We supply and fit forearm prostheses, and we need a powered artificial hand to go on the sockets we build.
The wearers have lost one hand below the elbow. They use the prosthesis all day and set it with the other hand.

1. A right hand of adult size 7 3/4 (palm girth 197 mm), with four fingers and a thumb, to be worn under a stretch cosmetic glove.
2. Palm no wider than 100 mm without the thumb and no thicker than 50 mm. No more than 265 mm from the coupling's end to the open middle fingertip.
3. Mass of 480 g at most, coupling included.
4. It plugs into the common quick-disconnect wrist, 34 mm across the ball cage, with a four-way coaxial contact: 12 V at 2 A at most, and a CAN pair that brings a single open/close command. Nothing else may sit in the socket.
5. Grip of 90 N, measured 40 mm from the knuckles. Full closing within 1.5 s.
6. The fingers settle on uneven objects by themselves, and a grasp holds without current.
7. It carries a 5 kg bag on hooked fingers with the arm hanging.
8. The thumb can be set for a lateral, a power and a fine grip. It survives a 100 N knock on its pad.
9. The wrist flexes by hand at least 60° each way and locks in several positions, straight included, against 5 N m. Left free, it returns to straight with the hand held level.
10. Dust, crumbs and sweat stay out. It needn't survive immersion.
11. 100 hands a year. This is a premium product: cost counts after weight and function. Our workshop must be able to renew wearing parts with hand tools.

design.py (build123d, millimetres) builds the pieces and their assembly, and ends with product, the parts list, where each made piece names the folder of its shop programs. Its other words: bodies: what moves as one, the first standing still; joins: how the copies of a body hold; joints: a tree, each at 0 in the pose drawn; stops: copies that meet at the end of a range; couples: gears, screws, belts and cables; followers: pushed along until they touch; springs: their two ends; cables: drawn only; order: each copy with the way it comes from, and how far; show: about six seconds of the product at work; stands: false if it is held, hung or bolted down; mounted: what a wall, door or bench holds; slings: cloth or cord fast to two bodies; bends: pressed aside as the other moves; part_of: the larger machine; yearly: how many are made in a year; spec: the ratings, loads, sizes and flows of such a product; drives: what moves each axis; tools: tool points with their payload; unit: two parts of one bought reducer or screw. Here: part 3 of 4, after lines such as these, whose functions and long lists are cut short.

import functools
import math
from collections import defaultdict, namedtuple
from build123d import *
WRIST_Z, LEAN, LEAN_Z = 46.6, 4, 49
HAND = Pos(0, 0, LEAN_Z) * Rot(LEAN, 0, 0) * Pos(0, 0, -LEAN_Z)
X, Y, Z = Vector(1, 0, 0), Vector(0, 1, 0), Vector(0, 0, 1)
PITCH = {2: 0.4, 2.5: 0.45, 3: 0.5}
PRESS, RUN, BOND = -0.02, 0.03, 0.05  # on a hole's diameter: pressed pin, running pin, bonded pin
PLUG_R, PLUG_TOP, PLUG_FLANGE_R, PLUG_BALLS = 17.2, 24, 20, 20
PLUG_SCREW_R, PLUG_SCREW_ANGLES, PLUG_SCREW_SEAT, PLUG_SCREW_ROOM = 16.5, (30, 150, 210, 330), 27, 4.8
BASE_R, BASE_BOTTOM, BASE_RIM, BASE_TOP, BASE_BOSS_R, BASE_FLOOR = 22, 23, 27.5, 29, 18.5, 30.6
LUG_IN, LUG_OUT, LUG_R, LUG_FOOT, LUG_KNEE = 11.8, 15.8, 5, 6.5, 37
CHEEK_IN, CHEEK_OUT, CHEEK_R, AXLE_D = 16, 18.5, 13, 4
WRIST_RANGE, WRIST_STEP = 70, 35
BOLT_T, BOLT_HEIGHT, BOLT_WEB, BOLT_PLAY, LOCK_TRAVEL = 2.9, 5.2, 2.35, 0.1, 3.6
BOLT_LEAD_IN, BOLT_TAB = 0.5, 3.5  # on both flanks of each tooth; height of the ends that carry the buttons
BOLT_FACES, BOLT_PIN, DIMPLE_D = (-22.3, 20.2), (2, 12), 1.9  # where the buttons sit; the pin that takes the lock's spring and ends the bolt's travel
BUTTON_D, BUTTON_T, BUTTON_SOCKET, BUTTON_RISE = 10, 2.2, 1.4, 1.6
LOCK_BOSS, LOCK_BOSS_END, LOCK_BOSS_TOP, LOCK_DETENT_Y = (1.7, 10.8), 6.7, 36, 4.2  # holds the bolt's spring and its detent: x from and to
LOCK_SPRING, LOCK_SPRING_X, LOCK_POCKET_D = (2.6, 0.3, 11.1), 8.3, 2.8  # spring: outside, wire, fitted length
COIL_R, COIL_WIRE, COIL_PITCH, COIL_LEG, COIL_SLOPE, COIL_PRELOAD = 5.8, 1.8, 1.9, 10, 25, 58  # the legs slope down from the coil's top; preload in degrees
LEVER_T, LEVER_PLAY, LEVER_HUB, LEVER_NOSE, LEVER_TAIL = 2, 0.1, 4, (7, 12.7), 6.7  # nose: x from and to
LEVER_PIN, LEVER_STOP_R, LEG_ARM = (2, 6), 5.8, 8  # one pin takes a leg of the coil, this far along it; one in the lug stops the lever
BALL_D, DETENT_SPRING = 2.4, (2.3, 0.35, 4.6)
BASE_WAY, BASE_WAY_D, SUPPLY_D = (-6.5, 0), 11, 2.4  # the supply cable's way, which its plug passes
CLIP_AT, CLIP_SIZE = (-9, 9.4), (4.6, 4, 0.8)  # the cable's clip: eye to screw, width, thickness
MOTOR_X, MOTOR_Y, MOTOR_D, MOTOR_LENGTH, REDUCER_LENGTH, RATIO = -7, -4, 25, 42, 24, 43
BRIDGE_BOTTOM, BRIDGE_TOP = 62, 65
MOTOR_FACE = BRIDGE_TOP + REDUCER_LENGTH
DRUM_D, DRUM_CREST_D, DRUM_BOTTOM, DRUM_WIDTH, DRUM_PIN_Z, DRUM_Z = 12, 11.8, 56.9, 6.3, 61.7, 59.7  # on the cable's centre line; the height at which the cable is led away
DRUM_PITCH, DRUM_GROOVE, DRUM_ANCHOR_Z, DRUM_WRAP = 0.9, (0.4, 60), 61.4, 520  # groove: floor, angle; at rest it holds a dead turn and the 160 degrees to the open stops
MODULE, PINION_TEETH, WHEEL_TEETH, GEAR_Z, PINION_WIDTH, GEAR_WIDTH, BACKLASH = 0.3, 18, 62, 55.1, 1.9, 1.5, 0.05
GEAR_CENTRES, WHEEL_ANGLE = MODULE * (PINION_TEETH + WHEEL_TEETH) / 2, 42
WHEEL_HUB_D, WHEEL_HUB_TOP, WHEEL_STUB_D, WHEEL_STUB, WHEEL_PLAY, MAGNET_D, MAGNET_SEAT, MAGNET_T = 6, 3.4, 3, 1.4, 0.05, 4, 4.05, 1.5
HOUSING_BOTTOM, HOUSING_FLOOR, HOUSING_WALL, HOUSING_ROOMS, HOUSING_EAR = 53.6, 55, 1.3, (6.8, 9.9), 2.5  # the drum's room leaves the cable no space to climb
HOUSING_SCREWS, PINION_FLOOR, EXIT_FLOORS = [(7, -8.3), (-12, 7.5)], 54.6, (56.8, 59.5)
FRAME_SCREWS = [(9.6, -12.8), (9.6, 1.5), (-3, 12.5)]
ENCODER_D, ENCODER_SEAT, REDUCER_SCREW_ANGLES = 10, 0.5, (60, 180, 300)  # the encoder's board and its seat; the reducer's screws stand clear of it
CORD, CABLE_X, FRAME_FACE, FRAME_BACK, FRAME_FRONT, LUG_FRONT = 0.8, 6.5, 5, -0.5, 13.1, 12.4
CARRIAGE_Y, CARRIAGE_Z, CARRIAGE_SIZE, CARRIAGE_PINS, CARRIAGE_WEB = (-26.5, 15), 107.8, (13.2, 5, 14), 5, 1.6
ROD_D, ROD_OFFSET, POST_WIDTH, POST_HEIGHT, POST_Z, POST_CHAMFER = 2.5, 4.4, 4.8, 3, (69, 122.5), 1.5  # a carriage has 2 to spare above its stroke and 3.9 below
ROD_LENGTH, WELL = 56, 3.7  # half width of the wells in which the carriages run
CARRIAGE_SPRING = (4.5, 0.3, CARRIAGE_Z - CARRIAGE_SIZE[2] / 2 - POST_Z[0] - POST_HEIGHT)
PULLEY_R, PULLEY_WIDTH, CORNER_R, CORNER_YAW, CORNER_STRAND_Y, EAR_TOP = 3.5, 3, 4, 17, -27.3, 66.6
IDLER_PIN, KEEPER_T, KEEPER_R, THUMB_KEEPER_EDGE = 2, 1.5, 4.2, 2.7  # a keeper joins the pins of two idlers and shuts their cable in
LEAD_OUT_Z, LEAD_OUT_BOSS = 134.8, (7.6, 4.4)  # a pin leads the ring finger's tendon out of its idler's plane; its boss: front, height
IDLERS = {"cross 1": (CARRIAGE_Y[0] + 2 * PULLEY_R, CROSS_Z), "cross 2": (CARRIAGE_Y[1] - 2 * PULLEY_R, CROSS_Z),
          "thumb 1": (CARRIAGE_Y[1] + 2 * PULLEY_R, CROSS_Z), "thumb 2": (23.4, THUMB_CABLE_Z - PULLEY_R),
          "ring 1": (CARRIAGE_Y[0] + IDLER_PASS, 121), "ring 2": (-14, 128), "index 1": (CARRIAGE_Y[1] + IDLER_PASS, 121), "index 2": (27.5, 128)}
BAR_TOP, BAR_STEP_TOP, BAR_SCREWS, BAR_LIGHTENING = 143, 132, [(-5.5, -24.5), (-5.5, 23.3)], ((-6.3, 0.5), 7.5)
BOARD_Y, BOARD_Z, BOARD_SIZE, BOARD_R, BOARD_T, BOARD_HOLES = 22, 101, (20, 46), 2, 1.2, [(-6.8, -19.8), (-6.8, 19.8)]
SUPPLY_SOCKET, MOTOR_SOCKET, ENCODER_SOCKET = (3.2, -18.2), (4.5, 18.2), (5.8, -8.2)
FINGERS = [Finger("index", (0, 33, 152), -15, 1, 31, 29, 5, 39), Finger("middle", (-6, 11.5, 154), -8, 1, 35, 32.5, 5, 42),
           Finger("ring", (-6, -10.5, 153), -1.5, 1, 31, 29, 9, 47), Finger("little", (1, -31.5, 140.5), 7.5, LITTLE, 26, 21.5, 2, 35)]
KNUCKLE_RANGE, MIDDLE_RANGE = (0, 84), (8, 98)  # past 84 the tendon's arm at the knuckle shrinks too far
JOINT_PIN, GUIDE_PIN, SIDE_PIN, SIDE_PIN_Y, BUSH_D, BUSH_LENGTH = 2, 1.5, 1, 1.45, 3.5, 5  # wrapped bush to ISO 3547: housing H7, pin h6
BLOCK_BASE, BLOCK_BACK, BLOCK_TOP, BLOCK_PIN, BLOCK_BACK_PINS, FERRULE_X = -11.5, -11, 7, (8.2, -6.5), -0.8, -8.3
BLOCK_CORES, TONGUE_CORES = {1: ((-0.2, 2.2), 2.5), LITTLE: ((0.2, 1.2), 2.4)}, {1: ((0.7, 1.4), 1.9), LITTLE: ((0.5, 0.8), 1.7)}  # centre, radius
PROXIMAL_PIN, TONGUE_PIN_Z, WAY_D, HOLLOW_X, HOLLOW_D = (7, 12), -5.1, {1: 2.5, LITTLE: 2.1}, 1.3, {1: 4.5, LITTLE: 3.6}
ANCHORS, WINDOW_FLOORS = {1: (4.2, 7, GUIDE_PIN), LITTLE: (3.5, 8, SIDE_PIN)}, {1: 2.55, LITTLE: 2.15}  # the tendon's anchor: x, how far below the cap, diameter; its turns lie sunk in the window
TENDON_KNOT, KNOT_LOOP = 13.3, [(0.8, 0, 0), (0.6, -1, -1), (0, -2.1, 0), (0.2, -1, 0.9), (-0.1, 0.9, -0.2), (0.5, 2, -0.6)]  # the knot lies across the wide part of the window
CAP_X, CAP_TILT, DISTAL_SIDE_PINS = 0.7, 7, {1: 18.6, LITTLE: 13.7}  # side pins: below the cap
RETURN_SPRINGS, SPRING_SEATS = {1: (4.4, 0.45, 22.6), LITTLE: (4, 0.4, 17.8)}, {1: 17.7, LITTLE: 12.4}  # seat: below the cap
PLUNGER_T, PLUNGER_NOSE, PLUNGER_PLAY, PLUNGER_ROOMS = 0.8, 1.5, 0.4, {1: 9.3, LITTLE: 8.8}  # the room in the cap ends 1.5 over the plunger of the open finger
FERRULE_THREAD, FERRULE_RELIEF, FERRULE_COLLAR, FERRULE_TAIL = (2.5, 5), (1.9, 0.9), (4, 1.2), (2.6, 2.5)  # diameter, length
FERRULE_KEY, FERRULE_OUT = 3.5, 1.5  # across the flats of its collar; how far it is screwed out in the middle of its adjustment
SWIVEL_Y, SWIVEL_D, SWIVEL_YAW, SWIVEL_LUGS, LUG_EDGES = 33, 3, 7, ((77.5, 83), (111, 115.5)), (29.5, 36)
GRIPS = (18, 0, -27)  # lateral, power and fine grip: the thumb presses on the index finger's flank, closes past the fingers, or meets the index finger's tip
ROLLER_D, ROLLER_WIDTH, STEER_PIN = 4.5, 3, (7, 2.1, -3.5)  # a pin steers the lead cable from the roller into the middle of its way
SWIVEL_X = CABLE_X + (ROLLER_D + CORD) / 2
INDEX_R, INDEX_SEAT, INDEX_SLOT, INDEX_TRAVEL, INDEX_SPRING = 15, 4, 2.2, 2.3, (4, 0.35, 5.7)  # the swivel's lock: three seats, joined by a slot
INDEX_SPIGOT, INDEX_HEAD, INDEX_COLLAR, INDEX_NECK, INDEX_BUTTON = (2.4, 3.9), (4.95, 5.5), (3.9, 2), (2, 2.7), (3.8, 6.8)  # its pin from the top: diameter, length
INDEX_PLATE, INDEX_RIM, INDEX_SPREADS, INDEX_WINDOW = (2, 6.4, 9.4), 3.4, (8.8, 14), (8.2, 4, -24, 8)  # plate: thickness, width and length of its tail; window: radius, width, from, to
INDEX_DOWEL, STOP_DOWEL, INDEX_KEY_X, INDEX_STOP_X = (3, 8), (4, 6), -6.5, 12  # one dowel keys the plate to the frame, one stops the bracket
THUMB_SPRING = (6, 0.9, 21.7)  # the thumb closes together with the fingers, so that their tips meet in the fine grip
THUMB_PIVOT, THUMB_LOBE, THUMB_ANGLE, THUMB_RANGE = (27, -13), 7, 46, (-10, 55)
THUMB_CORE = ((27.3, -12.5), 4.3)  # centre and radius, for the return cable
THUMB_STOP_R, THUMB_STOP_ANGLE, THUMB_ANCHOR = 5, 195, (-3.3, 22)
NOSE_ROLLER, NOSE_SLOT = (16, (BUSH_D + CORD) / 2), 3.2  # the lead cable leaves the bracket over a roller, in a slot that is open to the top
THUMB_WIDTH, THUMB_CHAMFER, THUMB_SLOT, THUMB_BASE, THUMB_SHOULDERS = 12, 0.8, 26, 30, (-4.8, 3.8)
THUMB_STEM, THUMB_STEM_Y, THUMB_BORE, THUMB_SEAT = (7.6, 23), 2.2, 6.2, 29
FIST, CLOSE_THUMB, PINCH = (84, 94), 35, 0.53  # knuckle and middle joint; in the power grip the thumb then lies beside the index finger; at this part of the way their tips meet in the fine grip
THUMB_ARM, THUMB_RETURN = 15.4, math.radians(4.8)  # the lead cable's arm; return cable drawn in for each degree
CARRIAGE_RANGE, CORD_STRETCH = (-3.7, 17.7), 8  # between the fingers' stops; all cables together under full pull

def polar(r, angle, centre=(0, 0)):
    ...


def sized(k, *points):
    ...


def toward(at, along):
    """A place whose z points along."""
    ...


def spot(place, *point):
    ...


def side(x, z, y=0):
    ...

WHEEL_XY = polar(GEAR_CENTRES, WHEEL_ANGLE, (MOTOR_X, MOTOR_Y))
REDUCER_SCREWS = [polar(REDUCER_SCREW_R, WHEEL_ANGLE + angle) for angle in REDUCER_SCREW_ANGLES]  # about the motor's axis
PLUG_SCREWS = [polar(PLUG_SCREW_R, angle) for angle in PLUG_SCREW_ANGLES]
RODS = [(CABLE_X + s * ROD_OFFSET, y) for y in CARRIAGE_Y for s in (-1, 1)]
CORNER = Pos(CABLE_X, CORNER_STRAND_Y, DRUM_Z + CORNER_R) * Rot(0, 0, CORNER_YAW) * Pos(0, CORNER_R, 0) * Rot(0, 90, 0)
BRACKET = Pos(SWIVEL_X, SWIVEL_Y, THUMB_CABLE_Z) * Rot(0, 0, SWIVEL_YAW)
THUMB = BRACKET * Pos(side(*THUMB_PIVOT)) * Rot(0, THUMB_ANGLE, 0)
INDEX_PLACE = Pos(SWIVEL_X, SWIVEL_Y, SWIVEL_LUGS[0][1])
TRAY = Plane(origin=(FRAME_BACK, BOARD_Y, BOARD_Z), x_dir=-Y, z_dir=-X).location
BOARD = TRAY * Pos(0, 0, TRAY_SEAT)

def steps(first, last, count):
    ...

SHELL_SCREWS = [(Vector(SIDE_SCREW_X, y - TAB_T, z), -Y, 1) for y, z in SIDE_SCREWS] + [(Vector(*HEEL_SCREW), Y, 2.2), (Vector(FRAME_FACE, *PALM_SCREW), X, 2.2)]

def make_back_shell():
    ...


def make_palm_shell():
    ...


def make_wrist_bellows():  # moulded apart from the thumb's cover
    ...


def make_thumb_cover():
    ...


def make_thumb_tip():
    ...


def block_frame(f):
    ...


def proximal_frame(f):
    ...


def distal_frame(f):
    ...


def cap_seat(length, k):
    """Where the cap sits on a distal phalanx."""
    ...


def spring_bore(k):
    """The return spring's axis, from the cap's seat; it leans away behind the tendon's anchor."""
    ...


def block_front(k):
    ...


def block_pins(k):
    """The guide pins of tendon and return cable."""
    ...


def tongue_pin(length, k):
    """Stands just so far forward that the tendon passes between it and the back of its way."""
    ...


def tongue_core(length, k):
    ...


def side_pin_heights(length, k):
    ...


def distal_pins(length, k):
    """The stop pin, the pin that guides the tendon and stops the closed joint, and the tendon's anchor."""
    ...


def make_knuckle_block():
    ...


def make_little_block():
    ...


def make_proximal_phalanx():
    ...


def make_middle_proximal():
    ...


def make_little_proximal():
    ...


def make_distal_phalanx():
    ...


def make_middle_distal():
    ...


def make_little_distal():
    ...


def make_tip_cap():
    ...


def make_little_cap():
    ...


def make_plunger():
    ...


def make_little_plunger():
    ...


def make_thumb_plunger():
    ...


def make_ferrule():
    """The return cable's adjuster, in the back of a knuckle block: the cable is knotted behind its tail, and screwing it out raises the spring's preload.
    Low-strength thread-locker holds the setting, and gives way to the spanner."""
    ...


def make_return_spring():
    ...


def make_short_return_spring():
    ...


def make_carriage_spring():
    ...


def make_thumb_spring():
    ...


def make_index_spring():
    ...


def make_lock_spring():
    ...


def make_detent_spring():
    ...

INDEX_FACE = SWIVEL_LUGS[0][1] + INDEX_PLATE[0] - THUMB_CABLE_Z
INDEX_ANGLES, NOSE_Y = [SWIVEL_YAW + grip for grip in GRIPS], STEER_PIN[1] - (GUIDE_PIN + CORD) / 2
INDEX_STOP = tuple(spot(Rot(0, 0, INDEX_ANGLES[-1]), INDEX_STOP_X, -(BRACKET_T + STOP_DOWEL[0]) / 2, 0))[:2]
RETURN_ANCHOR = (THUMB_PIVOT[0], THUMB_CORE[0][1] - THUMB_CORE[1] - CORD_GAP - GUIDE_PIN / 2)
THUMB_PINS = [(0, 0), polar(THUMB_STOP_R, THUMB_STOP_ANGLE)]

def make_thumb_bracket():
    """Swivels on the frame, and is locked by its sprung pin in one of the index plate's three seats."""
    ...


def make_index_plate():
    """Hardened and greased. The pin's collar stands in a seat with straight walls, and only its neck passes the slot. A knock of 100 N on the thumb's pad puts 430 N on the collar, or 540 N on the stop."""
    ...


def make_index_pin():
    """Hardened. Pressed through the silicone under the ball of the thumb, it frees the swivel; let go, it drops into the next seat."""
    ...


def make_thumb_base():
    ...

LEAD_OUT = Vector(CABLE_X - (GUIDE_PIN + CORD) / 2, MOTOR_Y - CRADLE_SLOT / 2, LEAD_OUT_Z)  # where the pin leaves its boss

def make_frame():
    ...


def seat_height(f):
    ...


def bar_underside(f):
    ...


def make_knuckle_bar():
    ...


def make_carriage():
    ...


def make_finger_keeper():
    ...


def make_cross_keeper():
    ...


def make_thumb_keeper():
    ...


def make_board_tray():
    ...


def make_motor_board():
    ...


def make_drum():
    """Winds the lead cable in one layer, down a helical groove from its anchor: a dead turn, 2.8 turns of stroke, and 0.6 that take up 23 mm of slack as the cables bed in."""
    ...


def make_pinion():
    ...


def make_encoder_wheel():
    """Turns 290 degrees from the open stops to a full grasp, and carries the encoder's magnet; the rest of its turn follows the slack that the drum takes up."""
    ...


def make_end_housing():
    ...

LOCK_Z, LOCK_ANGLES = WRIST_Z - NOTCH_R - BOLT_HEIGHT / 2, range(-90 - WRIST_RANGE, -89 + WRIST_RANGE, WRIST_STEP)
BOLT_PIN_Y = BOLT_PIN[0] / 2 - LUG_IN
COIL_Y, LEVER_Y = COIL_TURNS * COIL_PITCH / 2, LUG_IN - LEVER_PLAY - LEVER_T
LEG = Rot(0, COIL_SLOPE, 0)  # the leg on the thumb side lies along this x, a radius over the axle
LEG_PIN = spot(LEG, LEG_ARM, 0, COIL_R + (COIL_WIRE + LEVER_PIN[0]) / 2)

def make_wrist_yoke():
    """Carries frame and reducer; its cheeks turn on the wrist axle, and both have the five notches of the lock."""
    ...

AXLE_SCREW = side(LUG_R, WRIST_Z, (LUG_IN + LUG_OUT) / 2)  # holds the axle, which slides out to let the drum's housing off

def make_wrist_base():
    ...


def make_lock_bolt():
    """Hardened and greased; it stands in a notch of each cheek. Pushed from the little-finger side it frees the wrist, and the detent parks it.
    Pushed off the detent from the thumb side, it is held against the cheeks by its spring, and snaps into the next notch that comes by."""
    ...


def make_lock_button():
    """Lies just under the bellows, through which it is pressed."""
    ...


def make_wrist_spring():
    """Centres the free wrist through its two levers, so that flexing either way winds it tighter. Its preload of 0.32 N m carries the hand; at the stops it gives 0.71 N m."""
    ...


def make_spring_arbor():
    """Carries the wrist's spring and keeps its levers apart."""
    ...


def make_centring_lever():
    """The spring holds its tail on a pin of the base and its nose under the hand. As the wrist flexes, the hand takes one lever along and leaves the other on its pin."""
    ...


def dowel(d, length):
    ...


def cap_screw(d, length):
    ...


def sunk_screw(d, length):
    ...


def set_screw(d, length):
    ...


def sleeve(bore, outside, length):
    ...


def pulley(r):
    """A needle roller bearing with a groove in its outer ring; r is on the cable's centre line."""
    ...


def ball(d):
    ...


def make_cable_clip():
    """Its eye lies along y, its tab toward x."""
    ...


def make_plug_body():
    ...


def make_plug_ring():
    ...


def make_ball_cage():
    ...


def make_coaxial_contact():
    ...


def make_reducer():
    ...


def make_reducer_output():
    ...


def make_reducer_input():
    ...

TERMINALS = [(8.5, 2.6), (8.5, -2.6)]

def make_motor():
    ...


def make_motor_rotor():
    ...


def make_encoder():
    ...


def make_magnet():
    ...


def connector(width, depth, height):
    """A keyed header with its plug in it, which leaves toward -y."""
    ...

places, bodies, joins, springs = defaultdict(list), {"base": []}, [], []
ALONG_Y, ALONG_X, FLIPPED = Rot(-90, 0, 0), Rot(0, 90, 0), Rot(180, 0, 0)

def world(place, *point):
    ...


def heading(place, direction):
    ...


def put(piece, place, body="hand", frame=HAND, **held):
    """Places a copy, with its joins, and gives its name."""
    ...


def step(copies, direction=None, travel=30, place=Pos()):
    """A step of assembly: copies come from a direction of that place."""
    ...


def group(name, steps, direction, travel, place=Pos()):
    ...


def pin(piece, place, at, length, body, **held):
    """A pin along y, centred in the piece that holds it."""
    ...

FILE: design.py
def return_spring(piece, end, seat, fitted, body, name):
    """A spring in its bore, with the plunger on it."""
    spring, cap = put(piece, seat, body), put(end, seat * Pos(0, 0, fitted), name + " plunger")
    springs.append({"copy": spring, "from": [body, world(seat, 0, 0, 0)], "to": [name + " plunger", world(seat, 0, 0, fitted)]})
    return [step(spring, Z, 30, seat), step(cap, Z, 10, seat)]


def spring_seat(f):
    return distal_frame(f) * cap_seat(f.distal, f.k) * spring_bore(f.k) * Pos(0, 0, -SPRING_SEATS[f.k])


def fit_finger(f):
    k, large = f.k, f.k == 1
    root, first, second = block_frame(f), proximal_frame(f), distal_frame(f)
    near, far = f.name + " proximal", f.name + " distal"
    kinds = {"middle": ("Middle proximal", "Middle distal"), "little": ("Little proximal", "Little distal")}.get(f.name, ("Proximal phalanx", "Distal phalanx"))
    block, proximal, distal = put("Knuckle block" if large else "Little block", root), put(kinds[0], first, near), put(kinds[1], second, far)
    joint, guide, long_side = (("Joint pin", 16), ("Guide pin", 10), ("Side pin", 12)) if large else (("Short joint pin", 12), ("Short guide pin", 8), ("Little side pin", 10))
    pair = lambda piece, place, x, z, body, owner: [put(piece, place * Pos(x, s * SIDE_PIN_Y * k, z) * ALONG_X, body, glue=owner) for s in (-1, 1)]
    block_steps = [step(block), step([put("Bush", root * ALONG_Y, press=block), *(pin("Tongue pin", root, at, 5, "hand", glue=block) for at in block_pins(k))], Y, 10, root),
                   step(pair("Short side pin", root, block_front(k) - 4.1, (BLOCK_BASE + 2) * k, "hand", block), X, 8, root),
                   step(pair("Short side pin", root, BLOCK_BACK * k + 0.1, BLOCK_BACK_PINS * k, "hand", block), -X, 8, root),
                   step(put("Ferrule", root * Pos(FERRULE_X * k, 0, BLOCK_BASE * k - FERRULE_OUT), glue=block), -Z, 8, root)]
    proximal_steps = [step(proximal), step([put("Bush", first * Pos(0, 0, f.proximal) * ALONG_Y, near, press=proximal), pin(guide[0], first, sized(k, PROXIMAL_PIN)[0], guide[1], near, glue=proximal),
                                            pin("Tongue pin", first, tongue_pin(f.proximal, k), 5, near, glue=proximal)], Y, 20, first),
                      step([name for z in side_pin_heights(f.proximal, k) for name in pair(long_side[0], first, 0.8 * k - long_side[1] / 2, z, near, proximal)], X, 20, first)]
    cross_pins = zip((guide[0], guide[0], guide[0] if large else "Anchor pin"), distal_pins(f.distal, k))
    distal_steps = [step(distal), step([pin(piece, second, at, guide[1], far, glue=distal) for piece, at in cross_pins], Y, 20, second),
                    step(pair("Short side pin", second, 0.3 - 5.6 * k, f.distal - DISTAL_SIDE_PINS[k], far, distal), -X, 8, second),
                    *return_spring(*(("Return spring", "Plunger") if large else ("Short return spring", "Little plunger")), spring_seat(f), RETURN_SPRINGS[k][2], far, f.name),
                    step(put("Tip cap" if large else "Little cap", second * cap_seat(f.distal, k), far, glue=distal), Z, 12, second * cap_seat(f.distal, k))]
    finger = [*block_steps, *group(near, proximal_steps, Z, 25, first), step(pin(joint[0], first, (0, 0), joint[1], near, glue=proximal), Y, 20, first),
              *group(far, distal_steps, Z, 25, second), step(pin(joint[0], second, (0, 0), joint[1], far, glue=distal), Y, 20, second)]
    screw = put("Frame screw" if seat_height(f) - bar_underside(f) < 5 else "Block screw", Pos(*f.knuckle[:2], bar_underside(f)) * FLIPPED)
    return [*group(f.name + " finger", finger, Z, 120), step(screw, -Z, 25)]


def fit_carriage(y, name):
    at = Pos(CABLE_X, y, CARRIAGE_Z)
    carriage = put("Carriage", at, name)
    pins = [put("Carriage pin", at * Pos(-3, 0, s * CARRIAGE_PINS) * ALONG_X, name) for s in (-1, 1)]  # shut in between the guide rods
    pulleys = [put("Pulley", at * Pos(0, 0, s * CARRIAGE_PINS) * ALONG_X, name, press=axle) for s, axle in zip((-1, 1), pins)]
    seats = [Pos(x, rod_y, POST_Z[0] + POST_HEIGHT) for x, rod_y in RODS if rod_y == y]
    coils = [put("Carriage spring", seat) for seat in seats]
    springs.extend({"copy": copy, "from": ["hand", world(seat, 0, 0, 0)], "to": [name, world(seat, 0, 0, CARRIAGE_SPRING[2])]} for copy, seat in zip(coils, seats))
    rods = [put("Guide rod", seat * Pos(0, 0, 0.25 - POST_HEIGHT), press="Frame-1") for seat in seats]
    return [*group(name, [step(carriage), step(pulleys[0], -Z, 12), step(pulleys[1], Z, 12), step(pins, X, 15)], X, 25), step(coils[0], X, 25), step(coils[1], X, 25), step(rods, Z, 75)]


def fit_detent(place, body, name, travel):
    """A ball at this place, pushed toward -z by a spring under a set screw."""
    seat = 0.9
    copy, spring = put("Detent ball", place, name), put("Detent spring", place * Pos(0, 0, seat), body)
    screw = put("Detent screw", place * Pos(0, 0, seat + DETENT_SPRING[2] + 3), body)
    springs.append({"copy": spring, "from": [name, world(place, 0, 0, seat)], "to": [body, world(place, 0, 0, seat + DETENT_SPRING[2])]})
    return [step(each, Z, travel, place) for each in (copy, spring, screw)]


def fit_idlers(pair, piece):
    seats = [Pos(CABLE_X, *IDLERS[f"{pair} {i}"]) * ALONG_X for i in (1, 2)]
    kinds = [("Idler pin", 10), ("Short idler pin", 8) if pair == "ring" else ("Idler pin", 10)]  # one stands over the motor
    pins = [put(kind, seat * Pos(0, 0, PULLEY_WIDTH / 2 + KEEPER_T + 0.4 * (length < 10) - length), press="Frame-1") for seat, (kind, length) in zip(seats, kinds)]
    link = put(piece, Pos(CABLE_X + PULLEY_WIDTH / 2, *IDLERS[pair + " 1"]) * Plane.YZ.location)
    joins.extend([link, axle, how] for axle, how in zip(pins, ("press", "glue")))
    return [step(pins, X, 20), step([put("Pulley", seat) for seat in seats], X, 20), step(link, X, 20)]


LOCK_BALL = Pos(BOLT_T / 2 + 0.75, LOCK_DETENT_Y, LOCK_Z) * ALONG_X
INDEX_PIN_PLACE, NOSE = BRACKET * Pos(INDEX_R, 0, INDEX_FACE), BRACKET * Pos(side(*NOSE_ROLLER, NOSE_Y))
THUMB_SPRING_SEAT, DRIVE, WHEEL = THUMB * Pos(0, THUMB_STEM_Y, THUMB_SEAT), Pos(MOTOR_X, MOTOR_Y, 0), Pos(*WHEEL_XY, GEAR_Z) * Rot(0, 0, WHEEL_ANGLE + 180 / WHEEL_TEETH)
ON_BOARD = BOARD * Pos(0, 0, BOARD_T)
SOCKETS = {"Supply connector": ON_BOARD * Pos(*SUPPLY_SOCKET), "Motor connector": ON_BOARD * Pos(*MOTOR_SOCKET) * Rot(0, 0, 180), "Encoder connector": ON_BOARD * Pos(*ENCODER_SOCKET) * Rot(0, 0, 90)}


def fit_bracket():
    """Bracket and index plate go between the lugs together, squeezed on the pin's spring."""
    bracket, plate, seat = put("Thumb bracket", BRACKET, "bracket"), put("Index plate", INDEX_PLACE), INDEX_PIN_PLACE * Pos(0, 0, INDEX_HEAD[1])
    spring = put("Index spring", seat, "bracket")
    springs.append({"copy": spring, "from": ["index pin", world(seat, 0, 0, 0)], "to": ["bracket", world(seat, 0, 0, INDEX_SPRING[2])]})
    bracket_steps = [step(bracket), step(put("Guide pin", BRACKET * Pos(*STEER_PIN), "bracket", glue=bracket), Z, 20), step(put("Nose roller", NOSE * ALONG_Y, "bracket"), Z, 15),
                     step([put("Bush", BRACKET * Pos(side(*THUMB_PIVOT)) * ALONG_Y, "bracket", press=bracket), pin("Short idler pin", BRACKET, NOSE_ROLLER, 8, "bracket", press=bracket),
                           pin("Short guide pin", BRACKET, RETURN_ANCHOR, 8, "bracket", glue=bracket)], Y, 15, BRACKET),
                     step(spring, -Z, 20), step(put("Index pin", INDEX_PIN_PLACE, "index pin"), -Z, 15), step(plate, -Z, 15),
                     step(put("Stop dowel", INDEX_PLACE * Pos(*INDEX_STOP), press=plate), Z, 15)]
    return [*group("bracket", bracket_steps, Y, 25, BRACKET), step(put("Roller", BRACKET, "bracket"), Y, 15, BRACKET),
            step(put("Swivel pin", Pos(SWIVEL_X, SWIVEL_Y, SWIVEL_LUGS[0][0] + 1), press="Frame-1"), Z, 45),
            step(put("Index dowel", INDEX_PLACE * Pos(INDEX_KEY_X, 0, INDEX_PLATE[0] - INDEX_DOWEL[1]), press="Frame-1"), -Z, 20)]


def fit_thumb():
    base = put("Thumb base", THUMB, "thumb")
    base_steps = [step(base), step(pin("Short joint pin", THUMB, THUMB_ANCHOR, 12, "thumb", glue=base), Y, 15, THUMB),
                  *return_spring("Thumb spring", "Thumb plunger", THUMB_SPRING_SEAT, THUMB_SPRING[2], "thumb", "thumb"), step(put("Thumb tip", THUMB, "thumb", glue=base), Z, 25, THUMB)]
    return [*group("thumb", base_steps, Z, 30, THUMB), step([pin("Short joint pin", THUMB, at, 12, "thumb", glue=base) for at in THUMB_PINS], Y, 20, THUMB)]


def fit_drive():
    face, back = DRIVE * Pos(0, 0, BRIDGE_TOP), DRIVE * Pos(0, 0, MOTOR_FACE)
    unit = [put("Reducer", face), put("Reducer output", face, "drum"), put("Reducer input", face, "rotor"), put("Motor", back), put("Motor rotor", back, "rotor")]
    wheel, axle = put("Encoder wheel", WHEEL, "encoder wheel"), put("Short idler pin", CORNER * Pos(0, 0, PULLEY_WIDTH / 2 - 7.8), press="Wrist yoke-1")
    gearmotor = [step(unit), step(put("Drum", DRIVE * Pos(0, 0, DRUM_BOTTOM), "drum"), -Z, 15), step(pin("Guide pin", DRIVE, (0, DRUM_PIN_Z), 10, "drum", press=unit[1]), Y, 20),
                 step(put("Pinion", DRIVE * Pos(0, 0, GEAR_Z - 0.1) * Rot(0, 0, WHEEL_ANGLE), "drum", press=unit[1]), -Z, 10)]
    housing = [step(put("End housing", Pos())), step(wheel, Z, 15), step(put("Magnet", WHEEL * Pos(0, 0, WHEEL_HUB_TOP - MAGNET_T), "encoder wheel", glue=wheel), Z, 10)]
    return [step(put("Wrist yoke", Pos()), -Z, 40), step([put("Frame screw", Pos(*at, BRIDGE_BOTTOM) * FLIPPED) for at in FRAME_SCREWS], -Z, 35),
            step(put("Corner pulley", CORNER, press=axle), -Y, 15, CORNER), step(axle, Z, 15, CORNER),
            step(put("Short guide pin", Pos(LEAD_OUT - Y * 5.3) * ALONG_Y, glue="Frame-1"), -Y, 15),
            *group("gearmotor", gearmotor, Z, 90), step([put("Reducer screw", DRIVE * Pos(*at, BRIDGE_BOTTOM) * FLIPPED) for at in REDUCER_SCREWS], -Z, 35),
            step(put("Encoder", Pos(*WHEEL_XY, BRIDGE_BOTTOM + ENCODER_SEAT) * Rot(0, 0, WHEEL_ANGLE), glue="Wrist yoke-1"), -Z, 35),
            *group("end housing", housing, -Z, 35), step([put("Housing screw", Pos(*at, BRIDGE_BOTTOM - HOUSING_EAR) * FLIPPED) for at in HOUSING_SCREWS], -Z, 35)]

def fit_board():
    board = put("Motor board", BOARD)
    return [step(put("Board tray", TRAY), -X, 25), *group("board", [step(board), step([put(name, at, solder=board) for name, at in SOCKETS.items()], -X, 15)], -X, 25),
            step([put("Board screw", ON_BOARD * Pos(*at)) for at in BOARD_HOLES], -X, 25)]


AXLE = Pos(0, 0, WRIST_Z)
LEVERS = {"flexion lever": AXLE, "extension lever": AXLE * Rot(0, 0, 180)}


def fit_centring(base):
    """Spring, arbor and levers are wound up together and go between the lugs; a slave pin keeps them in line until the axle pushes it out."""
    spring, (first, second) = put("Wrist spring", AXLE, "base"), ([name, world(place * LEG, COIL_LEG, COIL_Y, COIL_R)] for name, place in LEVERS.items())
    springs.append({"copy": spring, "from": first, "to": second})
    cartridge, stops = [step(spring), step(put("Spring arbor", AXLE * ALONG_Y, "base"), Y, 25)], []
    for name, place in LEVERS.items():
        lever = put("Centring lever", place * Pos(0, LEVER_Y + LEVER_T, 0) * Rot(90, 0, 0), name)
        cartridge += [step(lever, Y, 10, place), step(put("Lever pin", place * Pos(LEG_PIN) * Pos(0, LEVER_Y + LEVER_T - LEVER_PIN[1], 0) * ALONG_Y, name, press=lever), Y, 10, place)]
        stops.append(step(put("Lever pin", place * Pos(0, LUG_OUT - LEVER_PIN[1], -LEVER_STOP_R) * ALONG_Y, "base", press=base), Y, 15, place))
    return [*stops, *group("centring spring", cartridge, Z, 30)]


def fit_wrist():
    upright = dict(body="base", frame=Pos())
    base = put("Wrist base", Pos(), **upright)
    plug = [put(piece, Pos(), **upright) for piece in ("Plug body", "Plug ring", "Ball cage")]
    clip = Pos(*CLIP_AT, BASE_FLOOR)
    base_steps = [step(base), step(plug, -Z, 30, HAND.inverse()), step([put("Plug screw", Pos(*at, PLUG_SCREW_SEAT), **upright) for at in PLUG_SCREWS], Z, 35, HAND.inverse()),
                  step(put("Coaxial contact", Pos(), **upright, press=plug[0]), -Z, 30, HAND.inverse()),
                  step(put("Cable clip", clip, "base"), Z, 30), step(put("Clip screw", clip * Pos(CLIP_SIZE[0], 0, CLIP_SIZE[2]), "base"), Z, 30), *fit_centring(base)]
    bolt, seat = put("Lock bolt", Pos(-BOLT_T / 2, 0, LOCK_Z) * Plane.YZ.location, "bolt"), Pos(LOCK_SPRING_X, BOLT_PIN_Y + BOLT_PIN[0] / 2, LOCK_Z) * ALONG_Y
    spring = put("Lock spring", seat, "base")
    springs.append({"copy": spring, "from": ["bolt", world(seat, 0, 0, 0)], "to": ["base", world(seat, 0, 0, LOCK_SPRING[2])]})
    button_z = LOCK_Z + (BOLT_HEIGHT - BOLT_TAB) / 2 + BUTTON_RISE
    buttons = [step(put("Lock button", Plane((0, y, button_z), x_dir=-s * X, z_dir=s * Y).location, "bolt", glue=bolt), s * Y, 10) for y, s in zip(BOLT_FACES, (-1, 1))]
    return [*group("wrist", base_steps, -Z, 50), step(pin("Wrist axle", Pos(), (0, WRIST_Z), 36, "base"), -Y, 45), step(put("Axle screw", Pos(AXLE_SCREW) * ALONG_X, "base"), X, 25),
            step(bolt, -Y, 50), step(spring, -Y, 30), step(put("Bolt pin", Pos(-BOLT_T / 2, BOLT_PIN_Y, LOCK_Z) * ALONG_X, "bolt", glue=bolt), X, 25), *buttons, *fit_detent(LOCK_BALL, "base", "lock ball", 20)]


def fit_skin():
    upright, screws = HAND.inverse(), [put("Shell screw", toward(at + along * depth, along)) for at, along, depth in SHELL_SCREWS]
    return [step(put("Palm shell", upright), X, 70), step(screws[3], X, 25), step(put("Back shell", upright), -X, 50), step(screws[:2], -Y, 25), step(screws[2], Y, 25)]


def fit_silicone():
    upright = HAND.inverse()
    bellows, cover = put("Wrist bellows", upright, press="Wrist base-1"), put("Thumb cover", upright, press="Thumb tip-1")
    joins.extend([skin, shell, "snap"] for skin in (bellows, cover) for shell in ("Palm shell-1", "Back shell-1"))
    return [step(bellows, -Z, 80, upright), step(cover, Z, 90, THUMB)]


order = [step(put("Frame", Pos())), *fit_carriage(CARRIAGE_Y[0], "carriage 1"), *fit_carriage(CARRIAGE_Y[1], "carriage 2"),
         *fit_idlers("cross", "Cross keeper"), *fit_idlers("thumb", "Thumb keeper"), *fit_bracket(), *fit_idlers("ring", "Finger keeper"), *fit_idlers("index", "Finger keeper"),
         *fit_drive(), *fit_board(),
         *group("fingers", [step(put("Knuckle bar", Pos())), *(s for f in reversed(FINGERS) for s in fit_finger(f))], Z, 40),
         step([put("Bar screw", Pos(*at, z)) for at, z in zip(BAR_SCREWS, (BAR_STEP_TOP, BAR_TOP))], Z, 70),
         *fit_wrist(), *fit_skin(), *fit_thumb(), *fit_silicone()]


# ---------------------------------------------------------------- cables
def laid(*stations):
    """Points of a taut cable. A station is (body, place, r): the cable goes round the place's z at that radius, anticlockwise if it is positive, or through the place if it is 0."""
    ends = [[place.position, place.position] for _, place, _ in stations]
    turns = [[0, 0] for _ in stations]
    for _ in range(6):
        for i, (_, place, r) in enumerate(stations):
            for end, other in ((0, ends[i - 1][1]), (1, ends[(i + 1) % len(ends)][0])) if r else ():
                to = spot(place.inverse(), *other)
                turns[i][end] = math.degrees(math.atan2(to.Y, to.X) + (1 - 2 * end) * math.copysign(math.acos(min(abs(r) / math.hypot(to.X, to.Y), 1)), r))
                ends[i][end] = spot(place, *polar(abs(r), turns[i][end]), 0)
    through = []
    for i, (body, place, r) in enumerate(stations):
        before, after = ends[max(i - 1, 0)][1], ends[min(i + 1, len(ends) - 1)][0]
        wrap = ((turns[i][1] - turns[i][0]) * math.copysign(1, r) + 60) % 360 - 60
        if r and wrap > 6:
            for turn in steps(turns[i][0], turns[i][0] + math.copysign(wrap, r), math.ceil(wrap / 50)):
                through.append([body, world(place, *polar(abs(r), turn), 0), heading(place, Vector(*polar(1, turn + math.copysign(90, r))))])
        else:
            ahead = sum(((b - a).normalized() for a, b in ((before, ends[i][0]), (ends[i][1], after)) if (b - a).length > 1e-6), Vector())
            through.append([body, world(Pos(), *ends[i][0]), heading(Pos(), ahead.normalized())])
    return through


def in_side(place, x, z):
    """A station in a finger's plane."""
    return place * Pos(side(x, z)) * Rot(90, 0, 0)


def in_palm(y, z):
    return Pos(CABLE_X, y, z) * ALONG_X


def idler(name, sense):
    return "hand", in_palm(*IDLERS[name]), sense * PULLEY_R


def tendon(f):
    """Behind the guide pins of block and phalanges, and round the anchor to its knot."""
    k, r, near, far = f.k, -(GUIDE_PIN + CORD) / 2, f.name + " proximal", f.name + " distal"
    _, guide, anchor = distal_pins(f.distal, k)
    knot = [(far, distal_frame(f) * Pos(anchor[0] + x, y * k, (TENDON_KNOT + z) * k), 0) for x, y, z in KNOT_LOOP]
    return [("hand", in_side(block_frame(f), *sized(k, BLOCK_PIN)[0]), r), (near, in_side(proximal_frame(f), *sized(k, PROXIMAL_PIN)[0]), r), (near, in_side(proximal_frame(f), *tongue_pin(f.proximal, k)), r),
            (far, in_side(distal_frame(f), *guide), r), (far, in_side(distal_frame(f), *anchor), -(ANCHORS[k][2] + CORD) / 2), *knot]


def follower(straight, stepped, carriage, *lead_out):
    """From one finger down round the carriage's upper pulley, and over two idlers into its neighbour."""
    top = in_palm(CARRIAGE_Y[carriage], CARRIAGE_Z + CARRIAGE_PINS)
    return laid(*((body, place, -r) for body, place, r in reversed(tendon(straight))), (f"carriage {carriage + 1}", top, PULLEY_R),
                idler(stepped.name + " 1", -1), idler(stepped.name + " 2", 1), *lead_out, *tendon(stepped))


RING_LEAD_OUT = "hand", in_side(Pos(0, IDLERS["ring 2"][0] + PULLEY_R, 0), LEAD_OUT.X, LEAD_OUT_Z), (GUIDE_PIN + CORD) / 2


def return_cable(f):
    """From the ferrule over the cores of block and tongue, and before the stop pin, to the plunger."""
    k, near, far, seat, r = f.k, f.name + " proximal", f.name + " distal", spring_seat(f), (GUIDE_PIN + CORD) / 2
    root, first, (block, block_r), (tongue, tongue_r) = block_frame(f), proximal_frame(f), BLOCK_CORES[k], tongue_core(f.proximal, k)
    collar = BLOCK_BASE * k - FERRULE_OUT
    return laid(("hand", in_side(root, FERRULE_X * k, collar - FERRULE_COLLAR[1] - FERRULE_TAIL[1]), 0), ("hand", in_side(root, FERRULE_X * k + 2, collar + FERRULE_THREAD[1]), -2),
                ("hand", in_side(root, *block_pins(k)[1]), r), ("hand", in_side(root, *block), -block_r - CORD / 2),
                (near, in_side(first, -(BUSH_D + CORD) / 2, f.proximal), 0), (near, in_side(first, *tongue), -tongue_r - CORD / 2), (far, in_side(distal_frame(f), *distal_pins(f.distal, k)[0]), r),
                (far, seat, 0), (f.name + " plunger", seat * Pos(0, 0, RETURN_SPRINGS[k][2] + PLUNGER_T), 0))


def cable_length(through):
    return sum(math.dist(a[1], b[1]) for a, b in zip(through, through[1:]))


def spring_travel(f, knuckle, middle):
    """What a finger's return cable draws in from rest to these angles."""
    return round(cable_length(return_cable(f._replace(bend=knuckle, curl=middle))) - cable_length(return_cable(f)), 1)


def tendon_travel(f, knuckle, middle):
    """What its tendon gives back meanwhile."""
    below = "hand", in_side(block_frame(f), BLOCK_PIN[0] * f.k, -30), 0
    return round(cable_length(laid(below, *tendon(f))) - cable_length(laid(below, *tendon(f._replace(bend=knuckle, curl=middle)))), 1)


def lead_cable():
    lower = [(f"carriage {i + 1}", in_palm(y, CARRIAGE_Z - CARRIAGE_PINS), -PULLEY_R) for i, y in enumerate(CARRIAGE_Y)]
    wound = []
    for turn in steps(0, DRUM_WRAP, 13):
        place = DRIVE * Rot(0, 0, 180 - turn) * Pos(DRUM_D / 2 + 0.05, 0, DRUM_ANCHOR_Z - DRUM_PITCH * turn / 360)
        wound.append(["drum" if turn <= 360 else "hand", world(place, 0, 0, 0), heading(place, -Y)])
    return wound[:-1] + laid(("hand", place, 0), ("hand", CORNER, -CORNER_R), lower[0], idler("cross 1", 1), idler("cross 2", 1), lower[1],
                             idler("thumb 1", 1), idler("thumb 2", -1), ("bracket", BRACKET, -(ROLLER_D + CORD) / 2), ("bracket", BRACKET * Pos(*STEER_PIN[:2]), (GUIDE_PIN + CORD) / 2),
                             ("bracket", in_side(NOSE, 0, 0), (BUSH_D + CORD) / 2), ("thumb", in_side(THUMB * Pos(0, NOSE_Y, 0), THUMB_ANCHOR[0] - 0.7, THUMB_ANCHOR[1] - 1.2), 0))


def thumb_return():
    (centre, core), (x, z) = THUMB_CORE, RETURN_ANCHOR
    return laid(("bracket", in_side(BRACKET, x + 2.2, z + 0.6), 0), ("bracket", in_side(BRACKET, x, z), -(GUIDE_PIN + CORD) / 2), ("bracket", in_side(BRACKET, *centre), core + CORD / 2),
                ("thumb", in_side(THUMB * Pos(0, THUMB_STEM_Y, 0), 3, THUMB_SLOT - 0.3), -3), ("thumb", THUMB_SPRING_SEAT, 0), ("thumb plunger", THUMB_SPRING_SEAT * Pos(0, 0, THUMB_SPRING[2] + PLUNGER_T), 0))


def wire(*points):
    """A lead through points (body, place) that lies in easy curves."""
    return laid(*((body, Pos(*at), 0) for body, *at in points))


def from_socket(name, x, out, height):
    return ("hand", *spot(SOCKETS[name], x, -out, height))


def motor_lead(i):
    (x, y), s = TERMINALS[i], 1.4 * i
    x, y = MOTOR_X + x, MOTOR_Y + y
    return wire(from_socket("Motor connector", 2 * i - 1, 5.8, 2.8), from_socket("Motor connector", 2 * i - 1, 8, 3), ("hand", -11, 16 + s, 132.8), ("hand", -16.3 - s / 2, 15 + s, 133.5 - s / 2),
                ("hand", -18 - s / 3, 10.5, 138 - s), ("hand", -16.5 - s / 3, 4.5 - s, 143 - s / 2), ("hand", -10, 0.5 - 2 * s, 146), ("hand", x - 4.5, y + s / 2, 146), ("hand", x, y, 141), ("hand", x, y, MOTOR_FACE + MOTOR_LENGTH + 2))


CLIP_Z = BASE_FLOOR + CLIP_SIZE[2] + SUPPLY_D / 2
# The supply cable lies on the base's floor, under the sweep of the end housing, and crosses the wrist at the end of the axle, so that flexing only bends it.
SUPPLY_ROUTE = [("base", *spot(HAND.inverse(), 0, -2, 17.2)), ("base", -3.5, -3.8, 22.5), ("base", -7.6, -2.4, 28), ("base", -8.9, 1.8, 31.8), ("base", CLIP_AT[0], CLIP_AT[1] - 2.5, CLIP_Z), ("base", CLIP_AT[0], CLIP_AT[1] + 2.5, CLIP_Z),
                ("base", -10.2, 16.5, 32.6), ("base", -10.6, 20.6, 35.6), ("base", -7.8, 21.6, 41), ("base", -2.6, 21.2, 45), ("hand", -0.6, 20.8, 51.5), ("hand", -3, 20.5, 61), ("hand", -5.6, 20.1, 68),
                from_socket("Supply connector", 0, 8, 2.8), from_socket("Supply connector", 0, 5.8, 2.8)]
ENCODER_ROUTE = [("hand", *polar(4.4, 136, WHEEL_XY), 61.1), ("hand", *polar(10, 138, WHEEL_XY), 60.4), ("hand", -8.3, 11.7, 61.2), ("hand", -9.6, 11.7, 64), ("hand", -9.6, 11.6, 70), ("hand", -8, 10.9, 80),
                 ("hand", -6.5, 10.6, 88.4), from_socket("Encoder connector", 0, 4.2, 1.6)]

if __name__ == "__main__":
    def copies(piece, shape):
        return [place * shape for place in places[piece]]

    assembly = Compound(children=[
        *copies("Plug body", make_plug_body()),  # Plug body
        *copies("Plug ring", make_plug_ring()),  # Plug ring
        *copies("Ball cage", make_ball_cage()),  # Ball cage
        *copies("Coaxial contact", make_coaxial_contact()),  # Coaxial contact
        *copies("Plug screw", cap_screw(2.5, 6)),  # Plug screw
        *copies("Wrist base", make_wrist_base()),  # Wrist base
        *copies("Cable clip", make_cable_clip()),  # Cable clip
        *copies("Clip screw", cap_screw(2, 4)),  # Clip screw
        *copies("Wrist axle", dowel(AXLE_D, 36)),  # Wrist axle
        *copies("Axle screw", set_screw(2, 3)),  # Axle screw
        *copies("Wrist spring", make_wrist_spring()),  # Wrist spring
        *copies("Spring arbor", make_spring_arbor()),  # Spring arbor
        *copies("Centring lever", make_centring_lever()),  # Centring lever
        *copies("Lever pin", dowel(*LEVER_PIN)),  # Lever pin
        *copies("Lock spring", make_lock_spring()),  # Lock spring
        *copies("Lock bolt", make_lock_bolt()),  # Lock bolt
        *copies("Bolt pin", dowel(*BOLT_PIN)),  # Bolt pin
        *copies("Lock button", make_lock_button()),  # Lock button
        *copies("Detent ball", ball(BALL_D)),  # Detent ball
        *copies("Detent spring", make_detent_spring()),  # Detent spring
        *copies("Detent screw", set_screw(3, 3)),  # Detent screw
        *copies("Wrist yoke", make_wrist_yoke()),  # Wrist yoke
        *copies("Frame", make_frame()),  # Frame
        *copies("Frame screw", sunk_screw(2.5, 8)),  # Frame screw
        *copies("Motor", make_motor()),  # Motor
        *copies("Motor rotor", make_motor_rotor()),  # Motor rotor
        *copies("Reducer", make_reducer()),  # Reducer
        *copies("Reducer input", make_reducer_input()),  # Reducer input
        *copies("Reducer output", make_reducer_output()),  # Reducer output
        *copies("Reducer screw", sunk_screw(2, 6)),  # Reducer screw
        *copies("Drum", make_drum()),  # Drum
        *copies("Pinion", make_pinion()),  # Pinion
        *copies("Encoder wheel", make_encoder_wheel()),  # Encoder wheel
        *copies("Magnet", make_magnet()),  # Magnet
        *copies("Encoder", make_encoder()),  # Encoder
        *copies("End housing", make_end_housing()),  # End housing
        *copies("Housing screw", cap_screw(2, 5)),  # Housing screw
        *copies("Carriage", make_carriage()),  # Carriage
        *copies("Carriage pin", dowel(JOINT_PIN, 6)),  # Carriage pin
        *copies("Carriage spring", make_carriage_spring()),  # Carriage spring
        *copies("Guide rod", dowel(ROD_D, ROD_LENGTH)),  # Guide rod
        *copies("Pulley", pulley(PULLEY_R)),  # Pulley
        *copies("Corner pulley", pulley(CORNER_R)),  # Corner pulley
        *copies("Idler pin", dowel(IDLER_PIN, 10)),  # Idler pin
        *copies("Short idler pin", dowel(IDLER_PIN, 8)),  # Short idler pin
        *copies("Finger keeper", make_finger_keeper()),  # Finger keeper
        *copies("Cross keeper", make_cross_keeper()),  # Cross keeper
        *copies("Thumb keeper", make_thumb_keeper()),  # Thumb keeper
        *copies("Board tray", make_board_tray()),  # Board tray
        *copies("Motor board", make_motor_board()),  # Motor board
        *copies("Board screw", cap_screw(2, 8)),  # Board screw
        *copies("Supply connector", connector(11.9, 7.6, 5.5)),  # Supply connector
        *copies("Motor connector", connector(7.9, 7.6, 5.5)),  # Motor connector
        *copies("Encoder connector", connector(5, 4.3, 2.9)),  # Encoder connector
        *copies("Knuckle bar", make_knuckle_bar()),  # Knuckle bar
        *copies("Bar screw", cap_screw(2.5, 12)),  # Bar screw
        *copies("Knuckle block", make_knuckle_block()),  # Knuckle block
        *copies("Little block", make_little_block()),  # Little block
        *copies("Block screw", sunk_screw(2.5, 10)),  # Block screw
        *copies("Ferrule", make_ferrule()),  # Ferrule
        *copies("Proximal phalanx", make_proximal_phalanx()),  # Proximal phalanx
        *copies("Middle proximal", make_middle_proximal()),  # Middle proximal
        *copies("Little proximal", make_little_proximal()),  # Little proximal
        *copies("Distal phalanx", make_distal_phalanx()),  # Distal phalanx
        *copies("Middle distal", make_middle_distal()),  # Middle distal
        *copies("Little distal", make_little_distal()),  # Little distal
        *copies("Tip cap", make_tip_cap()),  # Tip cap
        *copies("Little cap", make_little_cap()),  # Little cap
        *copies("Bush", sleeve(JOINT_PIN, BUSH_D - PRESS, BUSH_LENGTH)),  # Bush
        *copies("Joint pin", dowel(JOINT_PIN, 16)),  # Joint pin
        *copies("Short joint pin", dowel(JOINT_PIN, 12)),  # Short joint pin
        *copies("Guide pin", dowel(GUIDE_PIN, 10)),  # Guide pin
        *copies("Short guide pin", dowel(GUIDE_PIN, 8)),  # Short guide pin
        *copies("Tongue pin", dowel(GUIDE_PIN, 5)),  # Tongue pin
        *copies("Anchor pin", dowel(SIDE_PIN, 8)),  # Anchor pin
        *copies("Side pin", dowel(SIDE_PIN, 12)),  # Side pin
        *copies("Little side pin", dowel(SIDE_PIN, 10)),  # Little side pin
        *copies("Short side pin", dowel(SIDE_PIN, 4)),  # Short side pin
        *copies("Return spring", make_return_spring()),  # Return spring
        *copies("Short return spring", make_short_return_spring()),  # Short return spring
        *copies("Plunger", make_plunger()),  # Plunger
        *copies("Little plunger", make_little_plunger()),  # Little plunger
        *copies("Thumb bracket", make_thumb_bracket()),  # Thumb bracket
        *copies("Swivel pin", dowel(SWIVEL_D, 36)),  # Swivel pin
        *copies("Index plate", make_index_plate()),  # Index plate
        *copies("Index dowel", dowel(*INDEX_DOWEL)),  # Index dowel
        *copies("Stop dowel", dowel(*STOP_DOWEL)),  # Stop dowel
        *copies("Index pin", make_index_pin()),  # Index pin
        *copies("Index spring", make_index_spring()),  # Index spring
        *copies("Roller", sleeve(SWIVEL_D, ROLLER_D, ROLLER_WIDTH)),  # Roller
        *copies("Nose roller", sleeve(IDLER_PIN, BUSH_D, ROLLER_WIDTH)),  # Nose roller
        *copies("Thumb base", make_thumb_base()),  # Thumb base
        *copies("Thumb spring", make_thumb_spring()),  # Thumb spring
        *copies("Thumb plunger", make_thumb_plunger()),  # Thumb plunger
        *copies("Thumb tip", make_thumb_tip()),  # Thumb tip
        *copies("Shell screw", cap_screw(2, 6)),  # Shell screw
        *copies("Palm shell", make_palm_shell()),  # Palm shell
        *copies("Back shell", make_back_shell()),  # Back shell
        *copies("Wrist bellows", make_wrist_bellows()),  # Wrist bellows
        *copies("Thumb cover", make_thumb_cover()),  # Thumb cover
    ])


def made(material, finish, *names):
    return {name: {"folder": name.lower().replace(" ", "_"), "material": material, "finish": finish} for name in names}


def hinge(name, on, moves, place, axis, span=None, **more):
    return {"name": name, "type": "hinge", "on": on, "moves": moves, "at": world(place, 0, 0, 0), "axis": heading(place, axis), **({"range": list(span)} if span else {}), **more}


def slide(name, on, place, axis, span, **more):
    return {**hinge(name, on, name, place, axis, span, **more), "type": "slide"}


def pulled(follows, drive, ratio):
    return {"follows": follows, "drive": drive, "ratio": ratio, "cable": True}


def threaded(d, start, end, male=False):
    return {"male": male, "d": d, "pitch": PITCH[d], "from": list(start), "to": list(end)}


PLUG = "prosthetic quick-disconnect wrist plug with ball cage, 34 mm"
GEARMOTOR = "DC motor 12 V 22 W 25 x 42 on cycloidal reducer 43:1 with back-stop, shaft 4 with cross hole and end 3"
SHELL_FINISH, MILKY = "#ddd5cd plastic", "#e9e4e2 silicone"
index, middle, ring, little = FINGERS
# The differential pulls only once every digit has met the object or its stop, so the drum's range takes them all to their stops and then stretches the cables.
STROKES = [sum(tendon_travel(f, *FIST) for f in pair) / 2 for pair in ((little, ring), (middle, index))]
GRASP = round(math.degrees((2 * sum(STROKES) + THUMB_ARM * math.radians(THUMB_RANGE[1]) + CORD_STRETCH) / (DRUM_D / 2)), -1)
product = {
    "name": "Prosthetic hand",
    "yearly": 100,
    "pieces": {
        **made("aluminium 6061-T6", "aluminium", "Frame", "Knuckle bar", "Board tray", "Thumb base", "Finger keeper", "Cross keeper", "Thumb keeper"),
        **made("aluminium 7075-T6", "aluminium", "Wrist base", "Wrist yoke", "Carriage", "Drum", "Encoder wheel", "Thumb bracket", "Centring lever"),
        **made("aluminium 6061-T6", "black anodised", "Knuckle block", "Little block", "Proximal phalanx", "Middle proximal", "Little proximal", "Distal phalanx", "Middle distal", "Little distal"),
        **made("rubber NBR", "black rubber", "Tip cap", "Little cap"),
        **made("stainless steel 420", "stainless steel", "Lock bolt", "Index plate", "Index pin"),
        **made("brass C360", "brass", "Plunger", "Little plunger", "Thumb plunger", "Pinion"),
        "Ferrule": {**made("brass C360", "brass", "Ferrule")["Ferrule"], "threads": [threaded(FERRULE_THREAD[0], (0, 0, FERRULE_THREAD[1]), (0, 0, FERRULE_RELIEF[1]), True)]},
        **made("acetal (POM)", "white plastic", "End housing", "Spring arbor"),
        **made("spring steel", "steel", "Wrist spring", "Lock spring", "Detent spring", "Carriage spring", "Return spring", "Short return spring", "Thumb spring", "Index spring"),
        **made("PA12", SHELL_FINISH, "Palm shell", "Back shell", "Thumb tip", "Lock button"),
        **made("silicone", MILKY, "Wrist bellows", "Thumb cover"),
        **made("FR4", "green plastic", "Motor board"),
        "Plug body": {"bought": PLUG, "material": "brass", "finish": "brass", "grams": 38, "threads": [threaded(2.5, (*at, PLUG_TOP), (*at, PLUG_TOP - 4)) for at in PLUG_SCREWS]},
        "Plug ring": {"bought": PLUG, "material": "acetal (POM)", "finish": "black plastic", "grams": 1},
        "Ball cage": {"bought": PLUG, "material": "steel", "finish": "steel", "grams": 10},
        "Coaxial contact": {"bought": "coaxial wrist contact, 4 ways, 12 V 3 A", "finish": "black plastic", "grams": 4},
        "Motor": {"bought": GEARMOTOR, "material": "steel", "finish": "blackened steel", "grams": 72},
        "Motor rotor": {"bought": GEARMOTOR, "material": "steel", "finish": "copper", "grams": 24},
        "Reducer": {"bought": GEARMOTOR, "material": "steel", "finish": "steel", "grams": 26,
                    "threads": [threaded(2, (*at, 0), (*at, 4.2)) for at in REDUCER_SCREWS]},
        "Reducer input": {"bought": GEARMOTOR, "material": "steel", "finish": "steel", "grams": 7},
        "Reducer output": {"bought": GEARMOTOR, "material": "steel", "finish": "steel", "grams": 11},
        "Encoder": {"bought": "on-axis magnetic encoder module AS5600, 3.3 V", "finish": "green plastic", "grams": 0.3},
        "Supply connector": {"bought": "JST PH surface-mount side-entry header and plug, 4 ways", "finish": "white plastic"},
        "Motor connector": {"bought": "JST PH surface-mount side-entry header and plug, 2 ways", "finish": "white plastic"},
        "Encoder connector": {"bought": "JST SH side-entry header and plug, 3 ways", "finish": "white plastic"},
        "Pulley": {"bought": "U-groove full-complement needle roller pulley 2 x 8 x 3, static rating 700 N", "material": "steel", "finish": "steel", "grams": 0.6},
        "Corner pulley": {"bought": "U-groove full-complement needle roller pulley 2 x 9 x 3, static rating 700 N", "material": "steel", "finish": "steel", "grams": 0.8},
        "Shell screw": {"bought": "ISO4762 M2x6", "finish": "stainless steel"},
        "Cable clip": {"bought": "nylon P-clip 2.4", "material": "PA6", "finish": "black plastic"},
        "Guide rod": {"bought": "hardened and ground stainless shaft 2.5 x 56", "material": "steel", "finish": "stainless steel"},
        "Bush": {"bought": "PTFE-lined bronze bush 2 x 3.5 x 5", "material": "bronze", "finish": "bronze"},
        "Roller": {"bought": "PTFE-lined bronze bush 3 x 4.5 x 3", "material": "bronze", "finish": "bronze"},
        "Nose roller": {"bought": "PTFE-lined bronze bush 2 x 3.5 x 3", "material": "bronze", "finish": "bronze"},
        **{name: {"bought": "hardened and ground dowel pin ISO 8734 " + size, "material": "steel", "finish": "steel"} for name, size in {
            "Wrist axle": "4 x 36", "Swivel pin": "3 x 36", "Joint pin": "2 h6 x 16", "Short joint pin": "2 h6 x 12", "Carriage pin": "2 x 6", "Idler pin": "2 x 10", "Short idler pin": "2 x 8",
            "Guide pin": "1.5 x 10", "Short guide pin": "1.5 x 8", "Tongue pin": "1.5 x 5", "Anchor pin": "1 x 8", "Bolt pin": "2 x 12", "Lever pin": "2 x 6", "Index dowel": "3 x 8", "Stop dowel": "4 x 6"}.items()},
        # Every screw in metal is set with medium thread-locker; the magnet is magnetised across its diameter.
        **{name: {"bought": standard} for name, standard in {
            "Plug screw": "ISO4762 M2.5x6", "Bar screw": "ISO4762 M2.5x12", "Clip screw": "ISO4762 M2x4", "Housing screw": "ISO4762 M2x5", "Board screw": "ISO4762 M2x8",
            "Frame screw": "ISO10642 M2.5x8", "Block screw": "ISO10642 M2.5x10", "Reducer screw": "ISO10642 M2x6", "Axle screw": "ISO4026 M2x3", "Detent screw": "ISO4026 M3x3",
            "Side pin": "ISO2338 1x12", "Little side pin": "ISO2338 1x10", "Short side pin": "ISO2338 1x4",
            "Detent ball": "BALL 2.4", "Magnet": "MAGNET 4x1.5"}.items()},
    },
    "bodies": bodies,
    "joins": joins,
    "joints": [
        slide("bolt", "base", Pos(0, 0, LOCK_Z), Y, (0, LOCK_TRAVEL), holds_by=["Detent ball-1", "Lock bolt-1"]),
        slide("lock ball", "base", LOCK_BALL, Z, (0, 0.6)),
        hinge("wrist", "base", "hand", Pos(0, 0, WRIST_Z), Y, (-WRIST_RANGE, WRIST_RANGE), after={"bolt": LOCK_TRAVEL}, holds_by=["Lock bolt-1", "Wrist yoke-1"]),
        *(hinge(name, "base", name, place, Y, (0, WRIST_RANGE), after={"bolt": LOCK_TRAVEL}) for name, place in LEVERS.items()),
        # From rest the drum also pays out 160 degrees, until all digits lie on their open stops
        hinge("grasp", "hand", "drum", DRIVE * Pos(0, 0, DRUM_Z), Z, (0, GRASP)),
        hinge("rotor", "hand", "rotor", DRIVE * Pos(0, 0, MOTOR_FACE), Z),
        hinge("encoder", "hand", "encoder wheel", WHEEL, Z),
        *(slide(f"carriage {i + 1}", "hand", Pos(CABLE_X, y, CARRIAGE_Z), -Z, CARRIAGE_RANGE) for i, y in enumerate(CARRIAGE_Y)),
        *(joint for f in FINGERS for joint in (
            hinge(f.name + " knuckle", "hand", f.name + " proximal", proximal_frame(f), Y, [end - f.bend for end in KNUCKLE_RANGE]),
            hinge(f.name + " middle joint", f.name + " proximal", f.name + " distal", distal_frame(f), Y, [end - f.curl for end in MIDDLE_RANGE]),
            slide(f.name + " plunger", f.name + " distal", spring_seat(f), -Z, [spring_travel(f, *angles) for angles in zip(KNUCKLE_RANGE, MIDDLE_RANGE)]))),
        hinge("thumb swivel", "hand", "bracket", BRACKET, Z, (GRIPS[-1], GRIPS[0]), after={"index pin": INDEX_TRAVEL}, holds_by=["Index pin-1", "Index plate-1"]),
        slide("index pin", "bracket", INDEX_PIN_PLACE, Z, (0, INDEX_TRAVEL)),
        hinge("thumb flexion", "bracket", "thumb", THUMB, -Y, THUMB_RANGE),
        slide("thumb plunger", "thumb", THUMB_SPRING_SEAT, -Z, [THUMB_RETURN * angle for angle in THUMB_RANGE]),
    ],
    "stops": [*({"joint": "bolt", "at": at, "between": ["Bolt pin-1", "Wrist base-1"]} for at in (0, LOCK_TRAVEL)),
              *({"joint": "wrist", "at": s * WRIST_RANGE, "between": ["Lock bolt-1", "Wrist yoke-1"]} for s in (-1, 1)),
              *({"joint": name, "at": 0, "between": [f"Centring lever-{i}", f"Lever pin-{2 * i}"]} for i, name in enumerate(LEVERS, 1)),
              *({"joint": "thumb swivel", "at": at, "between": ["Thumb bracket-1", stop]} for at, stop in ((GRIPS[0], "Frame-1"), (GRIPS[-1], "Stop dowel-1"))),
              *({"joint": "index pin", "at": at, "between": ["Index pin-1", stop]} for at, stop in ((0, "Index plate-1"), (INDEX_TRAVEL, "Thumb bracket-1")))],

    "couples": [
        {"follows": "rotor", "drive": "grasp", "ratio": -RATIO, "between": ["Reducer input-1", "Reducer output-1"], "unit": True},
        {"follows": "encoder", "drive": "grasp", "ratio": -PINION_TEETH / WHEEL_TEETH, "between": ["Encoder wheel-1", "Pinion-1"]},
        # The differential shares the cable as the object dictates; these are the mean ratios from rest to a fist
        *(pulled(f"carriage {i}", "grasp", stroke / GRASP) for i, stroke in enumerate(STROKES, 1)),
        *(couple for f, i in zip(FINGERS, (1, 1, 0, 0)) for couple in (
            pulled(f.name + " knuckle", f"carriage {i + 1}", (FIST[0] - f.bend) / STROKES[i]), pulled(f.name + " middle joint", f"carriage {i + 1}", (FIST[1] - f.curl) / STROKES[i]),
            pulled(f.name + " plunger", f.name + " middle joint", spring_travel(f, *FIST) / (FIST[1] - f.curl)))),
        pulled("thumb flexion", "grasp", CLOSE_THUMB / GRASP), pulled("thumb plunger", "thumb flexion", THUMB_RETURN),
    ],
    "followers": [{"joint": "lock ball", "between": ["Detent ball-1", "Lock bolt-1"], "toward": -1},
                  *({"joint": name, "between": [f"Centring lever-{i}", "End housing-1"], "toward": -1} for i, name in enumerate(LEVERS, 1))],
    "springs": springs,
    "slings": [["Wrist bellows-1", "base", "hand"], ["Thumb cover-1", "hand", "thumb"]],  # silicone bellows, which stretch and stop nothing
    # The hollow cover swings with the bracket inside it and gives way to the closed index finger; the bellows folds round the lock's buttons
    "bends": [*(["Thumb cover-1", copy] for copy in ("Thumb bracket-1", "Short guide pin-1", "Index pin-1", "Tip cap-3", "Distal phalanx-2")),
              *(["Wrist bellows-1", copy] for copy in ("Lock bolt-1", "Lock button-1", "Lock button-2"))],
    # 28 mN m rated and 32 mN m at the driver's limit of 1.9 A, through 43:1 at 70 %; the speed is that under full load.
    "drives": [{"joint": "grasp", "by": ["Motor-1", "Motor rotor-1"], "rated": 0.84, "peak": 0.95, "speed": 700, "brake": True}],
    "tools": [{"on": "Middle distal-1", "at": world(distal_frame(middle), 6, 0, 20), "payload_kg": 5}],
